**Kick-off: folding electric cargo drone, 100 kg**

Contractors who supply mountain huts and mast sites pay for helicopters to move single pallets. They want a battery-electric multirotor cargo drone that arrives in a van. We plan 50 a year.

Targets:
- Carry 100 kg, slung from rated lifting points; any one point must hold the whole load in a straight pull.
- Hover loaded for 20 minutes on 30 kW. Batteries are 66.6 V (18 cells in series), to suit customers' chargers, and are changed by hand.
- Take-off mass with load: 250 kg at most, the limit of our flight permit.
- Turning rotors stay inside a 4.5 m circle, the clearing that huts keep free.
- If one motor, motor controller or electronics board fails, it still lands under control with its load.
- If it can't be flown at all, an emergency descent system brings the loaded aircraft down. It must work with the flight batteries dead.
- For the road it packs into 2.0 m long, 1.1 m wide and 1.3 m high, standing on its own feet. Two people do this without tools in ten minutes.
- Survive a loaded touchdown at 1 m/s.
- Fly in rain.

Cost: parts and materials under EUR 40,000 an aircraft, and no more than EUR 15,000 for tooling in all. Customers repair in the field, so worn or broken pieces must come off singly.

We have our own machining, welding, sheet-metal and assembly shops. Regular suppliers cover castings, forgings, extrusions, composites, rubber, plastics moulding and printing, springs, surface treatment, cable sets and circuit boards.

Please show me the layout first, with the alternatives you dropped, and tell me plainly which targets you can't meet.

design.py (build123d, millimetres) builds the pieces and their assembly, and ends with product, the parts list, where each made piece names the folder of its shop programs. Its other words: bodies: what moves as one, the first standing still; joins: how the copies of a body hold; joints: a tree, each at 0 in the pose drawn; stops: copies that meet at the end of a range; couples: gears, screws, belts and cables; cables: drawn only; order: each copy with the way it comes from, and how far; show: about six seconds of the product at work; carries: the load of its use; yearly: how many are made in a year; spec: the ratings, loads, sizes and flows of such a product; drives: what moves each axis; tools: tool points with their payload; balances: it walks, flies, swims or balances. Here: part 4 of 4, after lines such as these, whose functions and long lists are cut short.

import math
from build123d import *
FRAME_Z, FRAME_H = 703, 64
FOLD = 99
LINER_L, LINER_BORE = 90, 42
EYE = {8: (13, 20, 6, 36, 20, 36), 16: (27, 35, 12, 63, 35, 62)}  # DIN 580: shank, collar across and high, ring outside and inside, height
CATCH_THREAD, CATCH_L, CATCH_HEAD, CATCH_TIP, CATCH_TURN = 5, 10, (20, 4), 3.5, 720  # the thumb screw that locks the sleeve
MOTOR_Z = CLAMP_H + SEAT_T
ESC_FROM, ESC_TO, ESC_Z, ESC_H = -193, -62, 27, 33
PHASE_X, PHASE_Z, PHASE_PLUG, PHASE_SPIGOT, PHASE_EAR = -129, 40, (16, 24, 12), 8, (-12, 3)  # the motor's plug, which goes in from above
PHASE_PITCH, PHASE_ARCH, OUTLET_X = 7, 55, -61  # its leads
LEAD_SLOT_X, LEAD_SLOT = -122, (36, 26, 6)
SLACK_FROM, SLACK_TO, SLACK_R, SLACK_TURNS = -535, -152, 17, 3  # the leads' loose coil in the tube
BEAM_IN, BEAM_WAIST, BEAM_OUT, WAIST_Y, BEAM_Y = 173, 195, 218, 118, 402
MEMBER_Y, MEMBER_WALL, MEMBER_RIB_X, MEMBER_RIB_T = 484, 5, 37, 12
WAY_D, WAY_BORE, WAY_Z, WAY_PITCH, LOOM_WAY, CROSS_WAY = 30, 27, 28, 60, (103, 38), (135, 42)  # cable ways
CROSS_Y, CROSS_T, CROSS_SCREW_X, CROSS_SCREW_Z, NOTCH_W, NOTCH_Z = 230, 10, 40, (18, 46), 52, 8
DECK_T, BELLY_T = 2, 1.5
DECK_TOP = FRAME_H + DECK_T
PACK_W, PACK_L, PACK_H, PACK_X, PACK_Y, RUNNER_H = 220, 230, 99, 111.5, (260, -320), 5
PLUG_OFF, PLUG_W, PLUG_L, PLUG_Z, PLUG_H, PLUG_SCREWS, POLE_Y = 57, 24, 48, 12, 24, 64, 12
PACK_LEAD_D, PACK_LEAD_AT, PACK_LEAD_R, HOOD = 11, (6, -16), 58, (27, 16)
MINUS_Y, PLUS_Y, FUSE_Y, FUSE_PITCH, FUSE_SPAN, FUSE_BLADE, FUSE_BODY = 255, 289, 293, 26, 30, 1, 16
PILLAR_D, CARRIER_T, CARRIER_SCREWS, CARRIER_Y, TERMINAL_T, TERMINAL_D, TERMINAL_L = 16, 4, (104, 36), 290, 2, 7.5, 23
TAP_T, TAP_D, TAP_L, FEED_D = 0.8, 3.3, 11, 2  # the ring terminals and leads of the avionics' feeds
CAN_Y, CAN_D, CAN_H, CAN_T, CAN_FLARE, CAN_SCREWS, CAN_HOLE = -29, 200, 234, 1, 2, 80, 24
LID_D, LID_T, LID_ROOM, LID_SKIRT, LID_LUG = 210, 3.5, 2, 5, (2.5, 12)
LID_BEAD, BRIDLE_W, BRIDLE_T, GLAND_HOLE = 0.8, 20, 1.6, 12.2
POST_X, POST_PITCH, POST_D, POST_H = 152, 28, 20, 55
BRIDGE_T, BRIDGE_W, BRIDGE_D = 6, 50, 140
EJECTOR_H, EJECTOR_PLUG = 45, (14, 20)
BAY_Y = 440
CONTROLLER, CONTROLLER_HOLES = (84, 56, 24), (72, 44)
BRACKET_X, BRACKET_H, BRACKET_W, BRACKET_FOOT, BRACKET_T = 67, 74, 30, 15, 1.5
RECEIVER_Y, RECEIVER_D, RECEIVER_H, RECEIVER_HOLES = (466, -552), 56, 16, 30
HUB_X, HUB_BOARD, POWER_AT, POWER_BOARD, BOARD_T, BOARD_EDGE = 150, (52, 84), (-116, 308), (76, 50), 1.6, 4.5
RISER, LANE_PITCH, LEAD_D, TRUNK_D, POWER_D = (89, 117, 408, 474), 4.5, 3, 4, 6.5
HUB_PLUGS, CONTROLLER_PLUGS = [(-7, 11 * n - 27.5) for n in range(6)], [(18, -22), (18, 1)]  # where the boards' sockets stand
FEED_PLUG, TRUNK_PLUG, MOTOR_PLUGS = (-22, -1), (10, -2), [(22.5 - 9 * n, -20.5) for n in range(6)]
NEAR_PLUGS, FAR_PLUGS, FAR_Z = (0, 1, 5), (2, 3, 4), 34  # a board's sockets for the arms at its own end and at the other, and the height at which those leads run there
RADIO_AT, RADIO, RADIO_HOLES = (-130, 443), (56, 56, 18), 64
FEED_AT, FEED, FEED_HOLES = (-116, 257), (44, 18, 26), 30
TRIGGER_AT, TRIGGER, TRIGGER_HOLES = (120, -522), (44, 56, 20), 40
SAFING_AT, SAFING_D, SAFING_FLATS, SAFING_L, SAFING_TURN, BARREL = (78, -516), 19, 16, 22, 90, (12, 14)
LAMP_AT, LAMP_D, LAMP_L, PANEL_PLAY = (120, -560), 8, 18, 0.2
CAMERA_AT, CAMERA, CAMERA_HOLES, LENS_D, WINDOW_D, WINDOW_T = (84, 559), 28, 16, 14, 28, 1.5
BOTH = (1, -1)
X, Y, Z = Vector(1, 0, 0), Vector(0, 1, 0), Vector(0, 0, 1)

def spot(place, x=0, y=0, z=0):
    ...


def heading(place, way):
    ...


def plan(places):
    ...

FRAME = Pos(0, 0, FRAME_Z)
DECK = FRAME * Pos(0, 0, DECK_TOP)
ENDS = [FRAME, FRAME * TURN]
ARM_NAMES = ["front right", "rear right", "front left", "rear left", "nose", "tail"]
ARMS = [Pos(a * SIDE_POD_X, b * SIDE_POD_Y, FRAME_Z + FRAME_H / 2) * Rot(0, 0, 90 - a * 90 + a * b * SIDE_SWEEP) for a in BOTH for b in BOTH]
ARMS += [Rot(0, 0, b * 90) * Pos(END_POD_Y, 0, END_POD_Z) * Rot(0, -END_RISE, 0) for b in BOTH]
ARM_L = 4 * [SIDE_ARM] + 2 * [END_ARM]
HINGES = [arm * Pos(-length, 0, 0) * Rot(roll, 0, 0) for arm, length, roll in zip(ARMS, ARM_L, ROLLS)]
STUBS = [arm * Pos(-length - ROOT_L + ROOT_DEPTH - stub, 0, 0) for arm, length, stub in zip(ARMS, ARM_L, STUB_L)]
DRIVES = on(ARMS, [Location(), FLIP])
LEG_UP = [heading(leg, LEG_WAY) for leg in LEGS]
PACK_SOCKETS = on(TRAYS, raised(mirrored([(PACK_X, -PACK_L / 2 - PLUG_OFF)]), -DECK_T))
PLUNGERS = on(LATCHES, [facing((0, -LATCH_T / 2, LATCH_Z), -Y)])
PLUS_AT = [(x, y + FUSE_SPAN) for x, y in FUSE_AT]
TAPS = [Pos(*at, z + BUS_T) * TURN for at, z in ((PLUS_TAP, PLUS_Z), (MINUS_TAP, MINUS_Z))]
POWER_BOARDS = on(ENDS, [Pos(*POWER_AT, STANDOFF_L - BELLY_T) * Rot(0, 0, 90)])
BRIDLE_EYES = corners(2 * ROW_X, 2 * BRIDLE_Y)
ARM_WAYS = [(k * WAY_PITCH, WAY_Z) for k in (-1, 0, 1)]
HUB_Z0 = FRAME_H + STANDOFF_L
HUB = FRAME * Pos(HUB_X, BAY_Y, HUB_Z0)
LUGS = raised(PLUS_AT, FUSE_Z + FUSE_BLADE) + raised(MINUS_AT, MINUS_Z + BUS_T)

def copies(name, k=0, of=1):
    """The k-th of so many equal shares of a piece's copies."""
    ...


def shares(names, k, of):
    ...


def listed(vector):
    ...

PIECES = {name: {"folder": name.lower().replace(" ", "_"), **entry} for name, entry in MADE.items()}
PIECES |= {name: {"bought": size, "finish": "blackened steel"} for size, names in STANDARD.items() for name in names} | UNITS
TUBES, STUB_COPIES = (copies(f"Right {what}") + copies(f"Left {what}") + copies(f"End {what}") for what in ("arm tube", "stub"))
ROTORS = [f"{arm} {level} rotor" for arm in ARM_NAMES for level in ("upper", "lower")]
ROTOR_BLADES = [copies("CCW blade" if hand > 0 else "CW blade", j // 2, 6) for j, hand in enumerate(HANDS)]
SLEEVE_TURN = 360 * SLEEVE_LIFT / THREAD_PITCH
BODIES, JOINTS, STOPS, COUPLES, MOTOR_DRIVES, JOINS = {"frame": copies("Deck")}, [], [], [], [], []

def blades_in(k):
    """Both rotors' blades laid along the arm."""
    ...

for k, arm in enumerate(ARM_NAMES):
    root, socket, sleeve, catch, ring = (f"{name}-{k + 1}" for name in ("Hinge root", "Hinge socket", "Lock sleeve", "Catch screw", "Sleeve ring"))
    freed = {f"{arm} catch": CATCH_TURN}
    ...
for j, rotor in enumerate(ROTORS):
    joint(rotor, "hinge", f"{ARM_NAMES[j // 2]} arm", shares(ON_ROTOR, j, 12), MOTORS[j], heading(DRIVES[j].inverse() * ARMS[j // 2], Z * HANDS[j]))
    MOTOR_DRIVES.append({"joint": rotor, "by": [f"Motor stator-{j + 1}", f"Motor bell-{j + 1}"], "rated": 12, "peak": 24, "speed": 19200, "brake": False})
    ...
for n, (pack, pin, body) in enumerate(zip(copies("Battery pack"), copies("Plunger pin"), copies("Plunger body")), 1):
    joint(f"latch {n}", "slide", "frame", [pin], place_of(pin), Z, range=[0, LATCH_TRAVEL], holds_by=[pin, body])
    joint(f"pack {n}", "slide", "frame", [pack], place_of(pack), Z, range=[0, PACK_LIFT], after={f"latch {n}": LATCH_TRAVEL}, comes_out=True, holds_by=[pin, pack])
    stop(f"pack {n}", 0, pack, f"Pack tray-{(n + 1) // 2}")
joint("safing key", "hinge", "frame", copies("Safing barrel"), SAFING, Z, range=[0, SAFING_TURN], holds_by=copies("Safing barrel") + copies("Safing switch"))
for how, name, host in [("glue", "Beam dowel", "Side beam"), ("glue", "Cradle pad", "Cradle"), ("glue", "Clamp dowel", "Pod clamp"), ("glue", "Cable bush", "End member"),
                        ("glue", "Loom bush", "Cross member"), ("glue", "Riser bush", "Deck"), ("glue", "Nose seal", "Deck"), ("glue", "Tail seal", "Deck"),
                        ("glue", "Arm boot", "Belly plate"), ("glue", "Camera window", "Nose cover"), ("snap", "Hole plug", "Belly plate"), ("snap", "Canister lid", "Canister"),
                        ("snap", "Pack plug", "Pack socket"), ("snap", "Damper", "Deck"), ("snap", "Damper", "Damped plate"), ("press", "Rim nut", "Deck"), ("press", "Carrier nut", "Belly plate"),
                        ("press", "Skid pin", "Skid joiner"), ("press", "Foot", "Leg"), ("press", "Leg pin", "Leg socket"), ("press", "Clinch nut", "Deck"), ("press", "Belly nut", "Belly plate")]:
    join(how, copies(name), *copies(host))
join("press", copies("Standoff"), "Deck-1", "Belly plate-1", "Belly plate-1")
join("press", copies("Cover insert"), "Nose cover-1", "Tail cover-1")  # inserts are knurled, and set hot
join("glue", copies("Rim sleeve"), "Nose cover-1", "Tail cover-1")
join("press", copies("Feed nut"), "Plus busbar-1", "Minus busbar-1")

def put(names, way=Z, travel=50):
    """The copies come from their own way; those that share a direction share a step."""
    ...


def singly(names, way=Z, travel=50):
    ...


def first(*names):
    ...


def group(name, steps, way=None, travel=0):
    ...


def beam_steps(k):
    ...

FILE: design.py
def member_steps(k):
    steps = first(f"End member-{k + 1}") + put(copies("Cable bush", k, 2), Z, 10) + put(copies("End mount", k, 2), Y) + put(copies("Mount screw", k, 2))
    for arm in (k, k + 2, k + 4):
        steps += put([STUB_COPIES[arm]], X, 60) + put(copies("Stub dowel", arm, 6), Z, 15)
    return steps


def belly_steps():
    steps = first("Belly plate-1") + put(copies("Standoff")[4:], -Z, 15) + put("Belly nut", Z, 10) + put("Carrier nut", Z, 10)
    steps += put("Power board") + put(copies("Board screw")[4:])
    for k in range(2):
        steps += group(f"carrier {k + 1}", first(f"Fuse carrier-{k + 1}") + put(copies("Terminal insert", k, 2), Z, 15), Z, 20)
    steps += put(copies("Safing switch") + copies("Safing barrel"), Z, 25) + put("Safing nut", Z, 25) + put("Armed lamp", Z, 25) + put("Lamp nut", Z, 25)
    return steps + put("Carrier screw") + put("Feed fuse") + put("Fuse screw")


def bus_steps():
    steps = first("Minus busbar-1") + put(copies("Feed nut", 1, 2), Z, 10) + put("Bus spacer")
    steps += group("plus bar", first("Plus busbar-1") + put(copies("Feed nut", 0, 2), Z, 10), Z, 50) + put("Pack socket")
    return steps + put("Minus screw") + put("Plus screw") + put("Socket gasket")


def deck_steps():
    steps = first("Deck-1") + put(copies("Standoff")[:4], -Z, 15) + put("Clinch nut", Z, 10) + put("Rim nut", Z, 10) + put("Riser bush", Z, 10) + put("Damper", Z, 15)
    return steps + put("Deck gland", Z, 15) + put("Gland nut", Z, 15) + put("Latch block") + put("Latch screw") + put("Bridge post") + put("Post screw")


def frame_steps():
    steps = group("right beam", beam_steps(0)) + [{"put": copies("Cross member"), "from": [-1, 0, 0], "travel": 20}]
    steps += group("left beam", beam_steps(1), -X, 50) + put("Cross screw") + put("Loom bush", Z, 10)
    steps += group("front member", member_steps(0), Y, 30) + group("rear member", member_steps(1), -Y, 30)
    steps += put("Corner bolt", Z, 110) + group("belly", belly_steps(), -Z, 50) + put("Belly screw") + put("Cargo eye", Z, 20)
    steps += group("bus", bus_steps(), Z, 80) + put("Motor fuse") + put("Motor fuse screw") + put("Feed terminal") + put("Feed screw")
    steps += group("deck", deck_steps(), Z, 50) + put("Deck screw") + put("Pack socket screw") + put("Nose seal", Z, 80) + put("Tail seal", Z, 80)
    steps += [{"put": [boot], "from": listed(heading(stub, X)), "travel": 100} for boot, stub in zip(copies("Arm boot"), STUBS[4:])]
    return steps + put("Bridle eye", Z, 30) + put("Pack tray", Z, 60) + put("Tray screw") + put("Guide post") + put("Guide screw", Z, 60)


def skid_steps(k):
    steps = first(f"Skid arch-{k + 1}")
    for n in (2 * k, 2 * k + 1):
        tee_copy = f"{('Brace tee', 'Mirrored brace tee')[n % 2]}-{k + 1}"
        steps += put(copies("Skid joiner", n, 4), X, 60) + put(copies("Foot", n, 4), X, 100) + put(copies("Leg", n, 4), Y, 60) + put(copies("Skid pin", n, 4))
        steps += [{"put": [tee_copy], "from": listed(LEG_UP[n]), "travel": 420}] + put(copies("Tee bolt", n, 4)) + put(copies("Tee nut", n, 4), Z, 15)
        steps += [{"put": copies("Leg socket", n, 4), "from": listed(LEG_UP[n]), "travel": 80}] + put(copies("Leg pin", n, 4), Z, 60)
    return steps


def gear_steps():
    steps = group("right skid", skid_steps(0)) + put("Brace", X) + group("left skid", skid_steps(1), -X, 50)
    return steps + put("Brace bolt") + put("Brace nut", Z, 15)


def motor_steps(j):
    motor = first(*shares(["Motor base", "Motor stator", "Motor bearing", "Motor bell", "Motor circlip"], j, 12))
    return motor + put(copies("Motor plate", j, 12), -Z, 10) + put(copies("Motor screw", j, 12), Z, 20)


def arm_steps(k):
    """The sleeve goes over the tube before the pod is clamped on."""
    def own(name):
        return copies(name, k, 6)

    inner, outer = own("Tube liner")
    socket = first(*own("Hinge socket")) + put(own("Lead guide"), X, 80) + put(own("Hinge bush"), Z, 15)
    boom = first(TUBES[k]) + put([inner], -X, 100) + put([outer], X, 100) + group(f"{ARM_NAMES[k]} socket", socket, heading(HINGES[k], -X), 70) + put(own("Socket dowel"), Z, 15)
    steps = first(*own("Hinge root")) + group(f"{ARM_NAMES[k]} boom", boom, heading(HINGES[k], X), 60) + put(own("Hinge pin"), Z, 60)
    steps += put(own("Hinge washer"), Z, 15) + put(own("Hinge nut"), Z, 15) + put(own("Lock sleeve"), X, ARM_L[k] + LINER_L) + put(own("Sleeve ring"), X, ARM_L[k] + LINER_L)
    steps += put(own("Catch screw"), Z, 15) + put(own("Lead bush"), Z, 15)
    steps += put(own("Pod clamp")) + put(own("Clamp dowel"), Z, 15) + put(own("Clamp screw"), Z, 25)
    for j in (2 * k, 2 * k + 1):
        steps += group(ROTORS[j] + " motor", motor_steps(j), heading(DRIVES[j], Z), 30)
    steps += put(own("Pod side plate")[:1], -Z, 20) + put(own("Pod side plate")[1:], Z, 20) + put(own("Cheek screw"), Z, 20)
    steps += put(own("Speed controller"), Z, 40) + put(own("Speed controller screw"), Z, 15) + put(own("Pod cap"), X, 20)
    steps += put(own("Phase plug"), Z, PHASE_SPIGOT + 2) + put(own("Phase plug screw"), Z, 30)
    return steps + put(own("Propeller hub"), Z, 10) + put(own("Hub screw"), Z, 35)


def propeller_steps(j):
    washers, way = copies("Blade washer", j, 12), listed(heading(DRIVES[j], Z))
    steps = put(copies("Blade bush", j, 12), Z, 15) + put(washers[:2], Z, 15) + [{"put": ROTOR_BLADES[j], "from": way, "travel": 20}] + put(washers[2:], Z, 15)
    return steps + put(copies("Blade spring", j, 12), Z, 15) + put(copies("Propeller top plate", j, 12), Z, 15) + put(copies("Blade screw", j, 12), Z, 30)


def wiring_steps():
    """An arm's leads went in with it, lugs first; each is now screwed down through the hatch."""
    return put("Cable lug", Z, 70) + put("Lug screw", Z, 70) + put("Hole plug", Z, 15) + put("Hatch gasket") + put("Hatch") + put("Hatch screw")


def avionics_steps():
    steps = group("controller", first("Damped plate-1") + put("Flight controller") + put("Controller screw"), Z, 20)
    for k in range(2):
        steps += group(f"receiver {k + 1}", first(f"Receiver bracket-{k + 1}") + put(copies("Position receiver", k, 2)) + put(copies("Receiver screw", k, 2)), Z, 80)
    steps += put("Bracket screw") + put("Radio") + put("Radio screw") + put("Signal hub") + put(copies("Board screw")[:4])
    steps += put("Camera") + put("Camera screw") + put("Parachute trigger") + put("Trigger screw")
    for k, (name, more, travel) in enumerate((("Nose cover", put("Camera window", Z, 10), 170), ("Tail cover", [], 130))):
        steps += group(name.lower(), first(f"{name}-1") + put(copies("Cover insert", k, 2), Z, 15) + put(copies("Rim sleeve", k, 2), -Z, 15) + more, Z, travel)
    return steps + put("Rim screw", Z, 70) + put("Cover screw")


def parachute_steps():
    steps = first("Bridge-1") + put("Canister") + put("Ejector", Z, CAN_H + EJECTOR_PLUG[1]) + put("Canister screw")
    return steps + put("Canopy", Z, CAN_H) + put("Canister lid", Z, 10)


ORDER = group("gear", gear_steps()) + group("airframe", frame_steps(), Z, 80) + put("Leg screw")
for k, arm in enumerate(ARM_NAMES):
    ORDER += group(arm, arm_steps(k), heading(HINGES[k], X), 60) + put(copies("Root screw", k, 6), Z, 15)
ORDER += wiring_steps() + avionics_steps()
ORDER += [step for j in range(12) for step in propeller_steps(j)] + singly(copies("Battery pack"), Z, 60)
ORDER += [{"put": shares(["Plunger body", "Plunger pin"], n, 4), "from": listed(heading(place, Z)), "travel": 35} for n, place in enumerate(PLUNGERS)]
ORDER += group("parachute", parachute_steps(), Z, 30) + put("Bridge screw") + put("Pack plug", Z, 25)


# ---------------------------------------------------------------- cables
def cable(d, colour, points, bodies=None, radius=None):
    """Straight runs between the points, with bends of a little over three diameters, or of the radius."""
    points, bodies = [Vector(point) for point in points], bodies or len(points) * ["frame"]
    ways = [(b - a).normalized() for a, b in zip(points, points[1:])]
    route = [[bodies[0], listed(points[0]), listed(ways[0])]]
    for body, point, before, after in zip(bodies[1:], points[1:], ways, ways[1:]):
        reach = (radius or 3.3 * d) * math.tan(math.radians(before.get_angle(after)) / 2)
        route += [[body, listed(point - before * reach), listed(before)], [body, listed(point + after * reach), listed(after)]][:2 if reach > 0.1 else 1]
    return {"d": d, "finish": f"{colour} plastic", "through": route + [[bodies[-1], listed(points[-1]), listed(ways[-1])]]}


def within(place, points):
    return [spot(place, *point) for point in points]


def slack(k, y, z):
    """A loose coil in the tube, which pays out as the arm folds."""
    def at(u):
        angle = math.atan2(z, y) + SLACK_TURNS * (math.tau * u - math.sin(math.tau * u))
        r = math.hypot(y, z) + (SLACK_R - math.hypot(y, z)) * math.sin(math.pi * u) ** 2
        return spot(ARMS[k], SLACK_FROM + u * (SLACK_TO - SLACK_FROM), r * math.cos(angle), r * math.sin(angle))

    shares_along = [0.2 + 0.04 * n for n in range(16)]
    return [[f"{ARM_NAMES[k]} arm", listed(at(u)), listed((at(u + 0.001) - at(u - 0.001)).normalized())] for u in shares_along]


def signal_start(end, way, level, high):
    """The front board serves the six upper controllers and the rear board the six lower ones, so three leads of each run along the frame to the other end.
    Those are laid before the deck goes on, and meet their arm's lead in a latching inline plug under the hatch, which is left out"""
    board, last = (0, 1)[level < 0], spot(ENDS[end], ARM_WAYS[way][0] - 20 * level, 360, high)
    x, y, z = spot(ENDS[board].inverse() * POWER_BOARDS[board], *MOTOR_PLUGS[(NEAR_PLUGS if board == end else FAR_PLUGS)[way]], PLUG_TOP)
    if board == end:
        return within(ENDS[board], [(x, y, z), (x, y, high)]) + [last]
    lane, turn = CROSS_WAY[0] + (1 - way) * LANE_PITCH, CROSS_Y + 25 - way * LANE_PITCH
    way_over = within(ENDS[board], [(x, y, z), (x, y, FAR_Z), (-lane, y, FAR_Z)])
    return way_over + within(ENDS[end], [(lane, turn, FAR_Z), (lane - 24, turn + 16, FAR_Z), (lane - 44, turn + 30, high)]) + [last]


def arm_leads(k):
    """Plus, minus and signal for each controller: from its fuse, the minus bar and a power board through stub, hinge and tube."""
    arm, length, leads = f"{ARM_NAMES[k]} arm", ARM_L[k], []
    end, way = (0, 1, 0, 1, 0, 1)[k], (2, 0, 0, 2, 1, 1)[k]
    frame, (way_x, way_z), along = ENDS[end], ARM_WAYS[way], heading(STUBS[k], X)
    for level in BOTH:
        n, near, far = 2 * way + (level < 0), 3.6 * level, 8.5 * level
        plus, minus = (spot(frame * LUGS[n + row], 0, TERMINAL_L, TERMINAL_D / 2) for row in (0, 6))
        starts = [[plus, plus + heading(frame, Y) * 12], [minus, minus + heading(frame, Y) * (PLUS_AT[n][1] - MINUS_Y + 12)], signal_start(end, way, level, 42 + LEAD_D * n)]
        for start, (y, z, d, colour) in zip(starts, ((near, 3.6, POWER_D, "red"), (near, -3.6, POWER_D, "black"), (far, 0, LEAD_D, "black"))):
            gate, inlet = spot(frame, way_x - y, BEAM_Y - 12, way_z + z), spot(STUBS[k], 0, y, z)
            if k < 4:
                way_in = [gate, (gate.X, inlet.Y, gate.Z), (math.copysign(130, inlet.X), inlet.Y, gate.Z), inlet]
            else:
                way_in = [gate, inlet - along * ((inlet.Z - gate.Z) / along.Z)]
            hinge = within(ARMS[k], [(-length - 12, y, z), (30 - length, y, z), (SLACK_FROM, y, z)])
            rise = LEAD_SLOT_X - z * level
            way_out = within(ARMS[k], [(SLACK_TO, y, z), (rise, y, z), (rise, y, ESC_Z * level)])
            leads.append(cable(d, colour, start + way_in + hinge, (len(start + way_in) + 1) * ["frame"] + 2 * [arm]))
            leads[-1]["through"] += slack(k, y, z) + cable(d, colour, way_out, 3 * [arm])["through"]
    return leads


def phase_leads(j):
    """Their arch is the slack that lets the plug be lifted out, with no bend under R 20."""
    plug, z = PHASE_X + PHASE_PLUG[0] / 2, PHASE_Z + PHASE_PLUG[2] / 2
    way = [(OUTLET_X, MOTOR_Z), (OUTLET_X - 9, MOTOR_Z), (plug + 27, PHASE_ARCH), (plug + 5, z), (plug, z)]
    return [cable(5, "black", within(DRIVES[j], [(x, n * PHASE_PITCH, z) for x, z in way]), 5 * [f"{ARM_NAMES[j // 2]} arm"], 20) for n in (-1, 0, 1)]


def pack_leads(n):
    """With the plug lifted clear of its socket, the two thick leads still bend at R 36."""
    top, (side, far) = PLUG_Z + PLUG_H, PACK_LEAD_AT
    return [cable(d, colour, within(PACK_SOCKETS[n], [(x, PLUG_OFF, top + rise), (x, y, top + rise), (x, y, top)]), [f"pack {n + 1}", "frame", "frame"], rise - 0.5)
            for x, y, rise, d, colour in ((side, far, PACK_LEAD_R, PACK_LEAD_D, "red"), (-side, far, PACK_LEAD_R, PACK_LEAD_D, "black"), (0, POLE_Y, 36, LEAD_D, "black"))]


def feed_leads(k):
    """From the ring terminals on the bars' heads to a feed fuse, and on to its power board."""
    (x, y), plug = FEED_AT, spot(ENDS[k].inverse() * POWER_BOARDS[k], *FEED_PLUG, BOARD_T + 16)
    plus, minus = (spot(place, 0, TAP_L, TAP_D / 2) for place in TAPS)
    inlet, face, over = x + FEED[0] / 2 - 6, y - FEED[1] / 2, FEED[2] + 12
    return [cable(d, colour, within(ENDS[k], points)) for d, colour, points in (
        (FEED_D, "red", [plus, (plus.X, y + 6, plus.Z), (inlet, y + 6, plus.Z), (inlet, y + 6, FEED[2])]),
        (FEED_D, "black", [minus, (minus.X, face - 11, minus.Z), (inlet, face - 11, minus.Z), (inlet, face, minus.Z)]),
        (LEAD_D, "red", [(plug.X, y, FEED[2]), (plug.X, y, over), (plug.X, plug.Y, over), plug]))]


def loom(lane, start, end=BEAM_Y):
    """One of the five lanes along the right side, between two places along y."""
    way = [(LOOM_WAY, -380), (CROSS_WAY, -300), (CROSS_WAY, 300), (LOOM_WAY, 380)]
    return [(x + lane * LANE_PITCH, y, z) for (x, z), y in way if start < y < end]


def to_hub(slot, lane, d, points):
    """On along its lane, up through the riser and down into one of the hub's sockets."""
    x, plug = LOOM_WAY[0] + lane * LANE_PITCH, spot(FRAME.inverse() * HUB, *HUB_PLUGS[slot], PLUG_TOP)
    return cable(d, "black", within(FRAME, points + [(x, plug.Y, LOOM_WAY[1]), (x, plug.Y, HARNESS_Z), (plug.X, plug.Y, HARNESS_Z), plug]))


def hop(start, end):
    """A lead in the tail, from the top of one unit to the top of another."""
    return cable(LEAD_D, "black", within(FRAME, [start, (*start[:2], LOOM_WAY[1]), (*end[:2], LOOM_WAY[1]), end]))


def bridle(x, y):
    """Webbing from an eye on the beam, over the bridge, up the canister and under its lid to the canopy's lines.."""
    wall, clear, over, top = CAN_D / 2 + BRIDLE_T, LID_D / 2 + 1, POST_H + BRIDGE_T + 8, POST_H + BRIDGE_T + CAN_H + LID_ROOM / 2
    way = [(wall, over), (wall, top - 24), (clear, top - 11), (clear, top), (BRIDGE_D / 2, top)]
    points = [(x, y, EYE[16][-1])] + [(math.copysign(r, x), CAN_Y + math.copysign(BRIDLE_W / 2 + 1, y), z) for r, z in way]
    return cable(BRIDLE_T, "black", within(DECK, points)) | {"finish": "black fabric"}


PLUG_TOP, HARNESS_Z, OVER_LOOM = BOARD_T + 7.3, 95, CROSS_WAY[1] + 7
FRONT_TRUNK, REAR_TRUNK = (spot(FRAME.inverse() * board, *TRUNK_PLUG, PLUG_TOP) for board in POWER_BOARDS)
SOCKET_X, (FRONT_SOCKET, REAR_SOCKET) = PACK_X - PLUG_W / 2, (y for x, y in plan(PACK_SOCKETS[::2]))
LANES = {lane: LOOM_WAY[0] + lane * LANE_PITCH for lane in range(-2, 3)}
SAFING_TOP = SAFING_L - BELLY_T

FROM_SWITCH = [(SAFING_AT[0], SAFING_AT[1] + 3, z) for z in (SAFING_TOP, LOOM_WAY[1])] + [(LANES[0], -MEMBER_Y - 12, LOOM_WAY[1])]
# Rail 66.6 V: four fused packs of 300 A each, by 35 mm2 silicone leads and 350 A anti-spark plugs, onto two insulated busbars of 108 mm2.
#   Loaded hover takes 505 A at the estimated 33.6 kW, 126 A a pack, and full throttle 1085 A, 271 A a pack. No controller draws over 100 A, so no pack gives over 300 A; with one pack out, 400 A for 10 s.
#   Each of the twelve motors: its own 125 A fuse, a 10 mm2 pair, its own controller, and three 6 mm2 phase leads with a plug, 150 A peak; no brake, no encoder.
#   Each controller has its own PWM lead from a power board, with a fusible resistor in each core and a clamp behind it, so a short to ground or to the bus stops one motor only.
#   The front board serves the six upper motors and the rear board the six lower ones. If a board, trunk or harness fails, every pod keeps one rotor of about 390 N: 2.3 kN for a loaded weight of 2.2, enough to come down on.
# Rails 12 V A and B, 1 A each: one at each end, each with its own ring terminals on the bars, 3 A feed fuse, power board and trunk to the signal hub. They meet nowhere on the hub.
#   Flight controller (3 W): two harnesses from the hub, each with one rail and one board's motors; either rail alone carries it. Nose receiver (1 W) and radio (5 W): leads from the controller.
#   Camera (1.5 W) and the trigger's charger (1 W) on A, tail receiver (1 W) on B: each by its own fuse and lead from the hub. The heading comes from the two receivers' antennas, 1 m apart.
#   The packs report current, cells and heat on a CAN bus that runs from the hub through their four sockets, with 120 ohms at the hub and at the last socket.
# Parachute: the trigger runs on its own cell, which charges while the packs are plugged in. It fires the ejector on a fall, a tilt, its own radio or the controller's coded word.
#   It cuts the motors by two floating pairs, one to each power board, each of which needs over 3 V and 3 mA for some milliseconds; no single bridge or leak can give that.
#   The key switch under the tail, turned to safe, switches the trigger off, opens the ejector's lead and shorts the ejector. The lamp beside it flashes while it is armed.
# No stop button: the radio cuts the motors, and the pack plugs isolate the aircraft. The boards' plugs all latch, and no two on a board fit the same socket, but for the six motors'.
# Each thin lead has two or more cores. The stiff braided sleeve round each arm's six leads, which pushes them back into the tube, and the ties along the loom, are left out
CABLES = [lead for k in range(6) for lead in arm_leads(k)] + [lead for j in range(12) for lead in phase_leads(j)] + [lead for n in range(4) for lead in pack_leads(n)]
CABLES += feed_leads(0) + feed_leads(1) + [bridle(x, y) for x, y in BRIDLE_EYES]
CABLES += [
    to_hub(0, -2, TRUNK_D, [FRONT_TRUNK, (FRONT_TRUNK.X, FRONT_TRUNK.Y, 60), (FRONT_TRUNK.X, 368, 60), (LANES[-2], 368, 60), (LANES[-2], 386, LOOM_WAY[1])]),
    to_hub(1, -1, TRUNK_D, [REAR_TRUNK, (REAR_TRUNK.X, REAR_TRUNK.Y, CROSS_WAY[1]), (CROSS_WAY[0] - LANE_PITCH, -275, CROSS_WAY[1])] + loom(-1, 0)),
    to_hub(2, 0, LEAD_D, [(PACK_X + PLUG_W / 2, FRONT_SOCKET, OVER_LOOM), (CROSS_WAY[0], FRONT_SOCKET, OVER_LOOM), (CROSS_WAY[0], 150, CROSS_WAY[1])] + loom(0, 0)),
    to_hub(3, 1, TRUNK_D, [(LANES[1], TRIGGER_AT[1], TRIGGER[2]), (LANES[1], TRIGGER_AT[1], LOOM_WAY[1])] + loom(1, -BEAM_Y)),
    to_hub(4, 2, LEAD_D, [(RECEIVER_D / 2, RECEIVER_Y[1], BRACKET_H + 6), (LANES[2], RECEIVER_Y[1], BRACKET_H + 6), (LANES[2], RECEIVER_Y[1], LOOM_WAY[1])] + loom(2, -BEAM_Y)),
    to_hub(5, 0, LEAD_D, [(CAMERA_AT[0] + 8, CAMERA_AT[1] - CAMERA / 2, 24), (CAMERA_AT[0] + 8, CAMERA_AT[1] - CAMERA, 24), (LANES[0], MEMBER_Y + 15, LOOM_WAY[1])]),
    hop((TRIGGER_AT[0] - 18, TRIGGER_AT[1] - 18, TRIGGER[2]), (SAFING_AT[0], SAFING_AT[1] - 4, SAFING_TOP)),
    hop((TRIGGER_AT[0], TRIGGER_AT[1] - 14, TRIGGER[2]), (*LAMP_AT, LAMP_L - BELLY_T)),
    cable(TRUNK_D, "black", within(FRAME, FROM_SWITCH + loom(0, -BEAM_Y, 0) + [(CROSS_WAY[0], -90, CROSS_WAY[1]), (CROSS_WAY[0], -60, OVER_LOOM), (CROSS_WAY[0], CAN_Y, OVER_LOOM),
                                                                                  (80, CAN_Y, OVER_LOOM), (0, CAN_Y, CROSS_WAY[1]), (0, CAN_Y, DECK_TOP + POST_H + BRIDGE_T + CAN_T - EJECTOR_PLUG[1])])),
    *(cable(LEAD_D, "black", within(FRAME, [(SOCKET_X, y, OVER_LOOM), (-SOCKET_X, y, OVER_LOOM)])) for y in (FRONT_SOCKET, REAR_SOCKET)),
    cable(LEAD_D, "black", within(FRAME, [(-PACK_X, FRONT_SOCKET - PLUG_L / 2, OVER_LOOM), (-PACK_X, REAR_SOCKET + PLUG_L / 2, OVER_LOOM)])),
    *(cable(TRUNK_D, "black", within(HUB, [(x, y, PLUG_TOP), (x, y, HARNESS_Z - HUB_Z0), (CONTROLLER[0] / 2 - HUB_X, y, HARNESS_Z - HUB_Z0)])) for x, y in CONTROLLER_PLUGS),
    cable(TRUNK_D, "black", within(FRAME * Pos(0, BAY_Y), [(-CONTROLLER[0] / 2, 0, HARNESS_Z), (-64, 0, HARNESS_Z), (-90, 0, DECK_TOP + 10), (RADIO_AT[0] + RADIO[0] / 2, 0, DECK_TOP + 10)])),
    cable(LEAD_D, "black", within(FRAME, [(0, BAY_Y - CONTROLLER[1] / 2, HARNESS_Z), (0, BAY_Y - 42, HARNESS_Z), (0, BAY_Y - 42, DECK_TOP + BRACKET_H + 6),
                                          (0, RECEIVER_Y[0] - RECEIVER_D / 2, DECK_TOP + BRACKET_H + 6)])),
]


SPIN = 5 * 360
UNLOCKED = {name: angle for k, arm in enumerate(ARM_NAMES) for name, angle in {f"{arm} sleeve.turn": SLEEVE_TURN, **blades_in(k)}.items()}
SHOW = [
    {"move": {rotor: SPIN for rotor in ROTORS}, "seconds": 3, "steady": True},
    {"move": {f"{arm} catch": CATCH_TURN for arm in ARM_NAMES} | {"safing key": SAFING_TURN}, "seconds": 0.4},
    {"move": UNLOCKED, "seconds": 1},
    {"move": {f"{arm} arm": FOLD for arm in ARM_NAMES if "rear" not in arm}, "seconds": 1.3},
    {"move": {f"{arm} arm": FOLD for arm in ARM_NAMES if "rear" in arm}, "seconds": 1.2},
]

product = {
    "name": "Coaxial six-arm cargo drone, 100 kg",
    "yearly": 50,
    "pieces": PIECES,
    "bodies": BODIES,
    "joins": JOINS,
    "joints": JOINTS,
    "stops": STOPS,
    "couples": COUPLES,
    "drives": MOTOR_DRIVES,
    "balances": True,
    "tools": [{"on": "Side beam-1", "at": [0, 0, FRAME_Z - 32], "payload_kg": 100}],
    "carries": [{"on": copies("Cargo eye"), "newtons": 1000}],
    "cables": CABLES,
    "order": ORDER,
    "show": SHOW,
    "spec": {"grams": 106800, "volts": 66.6, "watts": 30000, "run_hours": 0.33,
             "loads": [{"on": "Pod clamp-1", "newtons": 608, "way": [0, 0, 1]},  # one pod at full throttle
                       {"on": "Bridle eye-1", "newtons": 3700, "way": [-0.3, -0.2, 1]}]},  # the canopy opens, with two of its four tapes taut
}
